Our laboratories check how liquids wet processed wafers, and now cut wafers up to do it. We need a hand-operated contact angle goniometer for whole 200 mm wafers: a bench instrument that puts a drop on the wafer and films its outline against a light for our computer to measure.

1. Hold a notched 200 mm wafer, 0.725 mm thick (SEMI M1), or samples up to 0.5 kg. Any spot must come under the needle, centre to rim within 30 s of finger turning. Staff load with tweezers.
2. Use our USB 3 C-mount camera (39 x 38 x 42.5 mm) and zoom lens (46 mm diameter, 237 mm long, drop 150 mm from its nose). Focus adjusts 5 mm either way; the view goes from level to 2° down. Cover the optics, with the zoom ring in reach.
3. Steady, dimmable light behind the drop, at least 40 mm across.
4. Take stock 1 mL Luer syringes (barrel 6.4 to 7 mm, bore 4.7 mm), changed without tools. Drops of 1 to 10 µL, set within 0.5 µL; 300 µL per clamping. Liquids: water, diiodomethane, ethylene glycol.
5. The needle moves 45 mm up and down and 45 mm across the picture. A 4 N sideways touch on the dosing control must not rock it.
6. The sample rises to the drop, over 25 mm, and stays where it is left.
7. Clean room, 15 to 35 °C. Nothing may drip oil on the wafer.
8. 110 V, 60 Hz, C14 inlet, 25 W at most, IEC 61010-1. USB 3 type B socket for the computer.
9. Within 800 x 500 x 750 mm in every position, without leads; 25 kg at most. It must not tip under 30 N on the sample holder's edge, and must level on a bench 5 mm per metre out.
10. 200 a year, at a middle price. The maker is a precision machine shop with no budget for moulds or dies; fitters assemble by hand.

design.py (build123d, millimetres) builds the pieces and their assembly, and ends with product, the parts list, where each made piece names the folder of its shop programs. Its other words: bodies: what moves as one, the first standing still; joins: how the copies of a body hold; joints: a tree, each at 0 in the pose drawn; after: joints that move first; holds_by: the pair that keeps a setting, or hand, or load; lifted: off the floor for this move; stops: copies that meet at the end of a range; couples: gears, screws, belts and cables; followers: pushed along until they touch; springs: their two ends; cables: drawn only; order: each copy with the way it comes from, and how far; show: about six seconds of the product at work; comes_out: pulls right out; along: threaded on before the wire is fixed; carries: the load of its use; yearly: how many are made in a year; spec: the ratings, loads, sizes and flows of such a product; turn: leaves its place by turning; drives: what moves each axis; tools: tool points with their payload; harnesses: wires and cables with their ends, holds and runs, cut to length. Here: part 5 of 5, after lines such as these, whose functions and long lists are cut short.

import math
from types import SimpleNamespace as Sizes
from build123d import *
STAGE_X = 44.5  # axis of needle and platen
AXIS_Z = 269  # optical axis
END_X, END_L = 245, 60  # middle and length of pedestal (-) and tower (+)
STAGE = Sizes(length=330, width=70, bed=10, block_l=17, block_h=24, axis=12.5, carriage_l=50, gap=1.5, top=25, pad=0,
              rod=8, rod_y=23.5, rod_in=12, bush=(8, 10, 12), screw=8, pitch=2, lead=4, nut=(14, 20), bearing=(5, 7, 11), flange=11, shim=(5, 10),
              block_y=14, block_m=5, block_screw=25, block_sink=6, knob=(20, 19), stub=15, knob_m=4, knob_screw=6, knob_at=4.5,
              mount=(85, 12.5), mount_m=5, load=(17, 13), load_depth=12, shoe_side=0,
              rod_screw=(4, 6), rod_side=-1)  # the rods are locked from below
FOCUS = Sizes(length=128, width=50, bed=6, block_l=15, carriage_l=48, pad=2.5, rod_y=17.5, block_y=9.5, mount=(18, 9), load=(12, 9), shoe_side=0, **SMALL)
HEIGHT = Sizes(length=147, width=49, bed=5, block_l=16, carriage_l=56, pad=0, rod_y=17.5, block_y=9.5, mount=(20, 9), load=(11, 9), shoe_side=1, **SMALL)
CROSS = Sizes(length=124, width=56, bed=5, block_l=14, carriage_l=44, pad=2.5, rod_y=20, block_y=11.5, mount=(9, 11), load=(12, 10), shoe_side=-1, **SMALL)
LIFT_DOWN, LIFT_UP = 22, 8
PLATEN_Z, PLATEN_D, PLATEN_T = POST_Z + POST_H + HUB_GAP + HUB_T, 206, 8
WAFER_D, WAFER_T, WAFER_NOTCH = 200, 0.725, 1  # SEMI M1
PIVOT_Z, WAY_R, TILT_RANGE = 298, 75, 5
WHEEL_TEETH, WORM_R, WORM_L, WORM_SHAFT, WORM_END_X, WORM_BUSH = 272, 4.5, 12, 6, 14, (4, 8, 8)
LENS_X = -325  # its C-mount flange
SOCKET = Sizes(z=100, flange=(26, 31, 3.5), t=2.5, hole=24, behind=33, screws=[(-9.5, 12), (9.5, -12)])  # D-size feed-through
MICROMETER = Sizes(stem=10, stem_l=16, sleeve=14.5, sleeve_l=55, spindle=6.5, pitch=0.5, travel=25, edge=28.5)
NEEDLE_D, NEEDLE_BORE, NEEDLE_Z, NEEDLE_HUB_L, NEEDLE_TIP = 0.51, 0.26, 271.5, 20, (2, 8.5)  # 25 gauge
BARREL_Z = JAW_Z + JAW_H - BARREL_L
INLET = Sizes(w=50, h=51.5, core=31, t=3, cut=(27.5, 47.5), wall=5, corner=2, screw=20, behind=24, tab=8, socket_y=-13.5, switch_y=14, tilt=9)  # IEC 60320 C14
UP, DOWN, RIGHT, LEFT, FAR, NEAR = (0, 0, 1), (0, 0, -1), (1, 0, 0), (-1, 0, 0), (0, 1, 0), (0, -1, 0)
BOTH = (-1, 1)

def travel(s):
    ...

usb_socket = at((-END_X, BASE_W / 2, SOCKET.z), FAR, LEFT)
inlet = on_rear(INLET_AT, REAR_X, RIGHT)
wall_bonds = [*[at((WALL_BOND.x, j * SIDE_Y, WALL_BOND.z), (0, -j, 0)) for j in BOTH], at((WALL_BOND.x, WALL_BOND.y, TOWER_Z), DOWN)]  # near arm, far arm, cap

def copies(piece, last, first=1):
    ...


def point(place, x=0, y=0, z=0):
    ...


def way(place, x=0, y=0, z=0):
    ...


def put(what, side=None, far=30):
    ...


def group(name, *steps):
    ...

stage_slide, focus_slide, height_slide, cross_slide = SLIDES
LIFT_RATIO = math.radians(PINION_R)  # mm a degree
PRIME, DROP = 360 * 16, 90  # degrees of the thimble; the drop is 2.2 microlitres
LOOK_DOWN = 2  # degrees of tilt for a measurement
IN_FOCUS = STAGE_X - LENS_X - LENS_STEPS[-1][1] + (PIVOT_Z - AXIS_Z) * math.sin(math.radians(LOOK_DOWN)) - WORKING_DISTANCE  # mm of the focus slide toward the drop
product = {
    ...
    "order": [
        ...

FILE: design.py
        *[{"put": [copy], "path": [[0, 0, 15], [-60, 0, 0]]} for copy in ("Earth washer-13", "Earth screw-1")],
        *[{"put": [copy], "path": [way(place, z=15), [-60, 0, 0]]} for k, place in enumerate(wall_bonds, 1)
          for copy in (f"Wall earth washer-{k}", f"Wall earth washer-{k + len(wall_bonds)}", f"Wall earth screw-{k}")],
        group("front panel", put("Front panel-1"), put("Front earth stud-1", RIGHT), put("Diffuser-1", RIGHT), put("Earth washer-12", RIGHT), put("Earth nut-12", RIGHT)),
        put("@front panel", LEFT), put(copies("Tower panel screw", 6), LEFT),

        *stage_slide.steps, put("Stage spacer-1", UP), put(copies("Spacer screw", 4), UP),
        group("lift", put("Lift column-1"), put("Pinion bush-1", RIGHT, 50), put("Lift foot-1", DOWN), put(copies("Column screw", 3), DOWN),
              put(copies("Lift gib", 2), UP, 80), put(copies("Lift gib screw", 6), LEFT),
              group("slider", put("Lift slider-1"), put("Rack-1", FAR), put(copies("Rack screw", 2), FAR)), put("@slider", UP, 60), put(["Lift stop screw-1", "Lift lock-1"], FAR),
              put("Pinion-1", RIGHT, 50), put("Friction washer-1", RIGHT, 50), put("Pinion sleeve-1", RIGHT, 50), put("Friction washer-2", RIGHT), put("Friction shim-1", RIGHT),
              put("Lift wave spring-1", RIGHT), put("Lift knob-1", RIGHT), put("Friction screw-1", RIGHT), put("Lift knob screw-1", FAR)),
        put("@lift", UP), put(copies("Lift foot screw", 4), UP), put("Lift table-1", UP), put(copies("Table screw", 3), UP),
        group("spindle", put("Platen post-1"), put(["Bearing outer ring-2", "Bearing inner ring-2"], UP), put("Outer bearing spacer-1", UP), put("Bearing spacer screw-1", RIGHT),
              put("Inner bearing spacer-1", UP), put(["Bearing outer ring-1", "Bearing inner ring-1"], UP),
              put("Drag ring-1", UP), put("Drag shim-1", UP), put("Drag wave washer-1", UP), put("Drag shim-2", UP),
              put("Platen hub-1", UP), put("Spindle cap-1", DOWN), put("Spindle screw-1", DOWN)),
        put("@spindle", UP),
        *[{"put": copies("Post screw", k + 1, k), "path": [[0, 0, 13], [i * 30, 0, 0]]} for k, i in zip((1, 3), BOTH)],
        put("Platen-1", UP), put(copies("Platen screw", 4), UP),

        *focus_slide.steps, put("Tilt plate-1", UP), put(copies("Tilt plate screw", 4), UP),
        group("tilt base", put("Tilt base-1"), put("Worm bush-1", RIGHT)), put("@tilt base", UP), put(copies("Tilt base screw", 4), UP),
        put("Worm-1", LEFT, 60), put("Worm block-1", LEFT), put(copies("Worm block screw", 2), UP),
        put("Tilt wave washer-1", LEFT), put("Tilt knob-1", LEFT), put("Tilt knob screw-1", UP),
        group("cradle", put("Tilt cradle-1"), put("Tilt stop pin-1", UP), put(copies("Lens clamp pin", 2), UP)),
        {"put": ["@cradle"], "path": [[0, 2.4, 4], [0, 0, 30]]},  # its fixed flank hooks under the ridge
        {**put("Tilt gib-1", NEAR), "turn": {"at": [-END_X, 0, PIVOT_Z], "axis": NEAR, "angle": 55}}, put(copies("Tilt gib screw", 3), NEAR),
        put(["Worm sector-1", "Tilt peg screw-1"], UP), put(copies("Sector screw", 2), UP), put("Tilt spring-1", RIGHT, 40), put("Tilt plug screw-1", RIGHT),
        put("Lens clamp-1", UP), put(copies("Lens clamp screw", 2), UP, 65),
        put(["Lens-1", "Zoom ring-1", "Lens glass-1"], LEFT, 200), put("Lens set screw-1", UP), put("Lens set screw-2", NEAR), put("Camera-1", LEFT),
        put("Lead clip-1", FAR), put("Lead clip screw-1", FAR), put("Camera plug-1", LEFT), put(copies("Camera plug screw", 2), LEFT),
        put("Pedestal panel-1", LEFT, 60), put(copies("Pedestal panel screw", 8), LEFT),

        *height_slide.steps, *cross_slide.steps, put("Back plate-1", LEFT), put(copies("Back plate screw", 4), LEFT),
        group("dosing frame", put("Syringe block-1"), put("Dosing body-1", RIGHT), put(copies("Syringe block screw", 2), RIGHT)),
        put("@dosing frame", LEFT), put(copies("Dosing body screw", 4), LEFT),
        group("plunger carriage", put("Plunger carriage-1"), put(copies("Dosing bush", 2), UP), put([*copies("Dosing bush", 4, 3), "Thrust ball-1"], UP)),
        put(copies("Return spring", 2), LEFT), put("@plunger carriage", LEFT), put(copies("Dosing rod", 2), DOWN, 105),
        group("fixed jaw", put("Fixed jaw-1"), put(copies("Jaw pin", 2), NEAR)), put("@fixed jaw", FAR), put(copies("Fixed jaw screw", 2), FAR),
        put(copies("Dosing rod screw", 2), NEAR), put(copies("Dosing rod screw", 4, 3), FAR), put(["Micrometer sleeve-1", "Micrometer thimble-1"], UP), put("Micrometer set screw-1", LEFT),
        group("syringe", put(["Syringe barrel-1", "Syringe plunger-1"]), put(["Needle hub-1", "Needle-1", "Needle tip-1"], DOWN)),
        {"put": ["@syringe"], "path": [[0, -2, 0], [-30, 0, 0]]},
        put("Moving jaw-1", NEAR), put("Jaw thumbscrew-1", NEAR), put("Plunger retainer-1", LEFT), put("Plunger thumbscrew-1", LEFT),
        put("Hood-1", UP, 100), put(copies("Hood thumbscrew", 2), UP),
        {"put": ["Wafer-1"], "path": [[0, 0, 3], [0, -300, 0]]},
    ],
    "show": [
        {"move": {"mains switch": 2 * INLET.tilt, "brightness": 200, "lift knob": -18 / LIFT_RATIO, "stage knob": 360 * 115 / STAGE.lead}, "light": True, "seconds": 1.2},
        {"move": {"micrometer": PRIME, "needle cross knob": -360 * 8}, "seconds": 0.9},  # the needle is primed beside the platen
        {"move": {"stage knob": 360 * 40 / STAGE.lead, "platen": 90, "needle cross knob": 0}, "seconds": 1},
        {"move": {"focus knob": -360 * IN_FOCUS / FOCUS.lead, "tilt knob": LOOK_DOWN * WHEEL_TEETH, "zoom": 40, "needle height knob": -360 * 11}, "seconds": 1},
        {"move": {"micrometer": PRIME + DROP}, "seconds": 0.4},
        {"move": {"lift knob": -4 / LIFT_RATIO}, "seconds": 0.6},  # the wafer touches the drop
        {"move": {"lift knob": -6 / LIFT_RATIO, "needle height knob": 360 * 20}, "seconds": 0.6},
        {"move": {"stage knob": -360 * 60 / STAGE.lead, "platen": 180}, "seconds": 1.1},
    ],
    "spec": {
        "size": [716, 350, 616],
        "grams": 21000,
        "wafer": WAFER_D, "volts": 110, "watts": 20, "range_c": [15, 35],
        "wetted": ["Syringe barrel-1", "Syringe plunger-1", "Needle hub-1", "Needle-1", "Needle tip-1"], "meets": ["water", "diiodomethane", "ethylene glycol"],
        "mates": [["Platen-1", "wafer chuck 200", [STAGE_X, 0, PLATEN_Z + PLATEN_T], UP], ["Camera-1", "C-mount", [LENS_X, 0, AXIS_Z], RIGHT],
                  ["Syringe barrel-1", "Luer taper", [STAGE_X, 0, BARREL_Z], DOWN], ["Mains inlet-1", "IEC 60320 C14", point(inlet, 0, INLET.socket_y, INLET.t), RIGHT],
                  ["USB socket-1", "USB 3 type B", point(usb_socket, z=SOCKET.t), FAR]],
        "flows": [{"of": "water", "bar": 0.1, "in": [STAGE_X, 0, BARREL_Z + MICROMETER.travel / 2], "out": [STAGE_X, 0, NEEDLE_Z + 1], "bore": NEEDLE_BORE}],
        "work": [{"drive": "stage knob", "by": "finger", "out": "stage", "travel": 2 * travel(STAGE), "newtons": 10},
                 {"drive": "lift knob", "by": "finger", "out": "lift", "travel": LIFT_DOWN + LIFT_UP, "newtons": 5},
                 {"drive": "focus knob", "by": "finger", "out": "focus", "travel": 2 * travel(FOCUS), "newtons": 4},
                 {"drive": "needle height knob", "by": "finger", "out": "needle height", "travel": 2 * travel(HEIGHT), "newtons": 20},
                 {"drive": "needle cross knob", "by": "finger", "out": "needle cross", "travel": 2 * travel(CROSS), "newtons": 14},
                 {"drive": "micrometer", "by": "finger", "out": "dose", "travel": MICROMETER.travel, "newtons": 3}],
    },
}
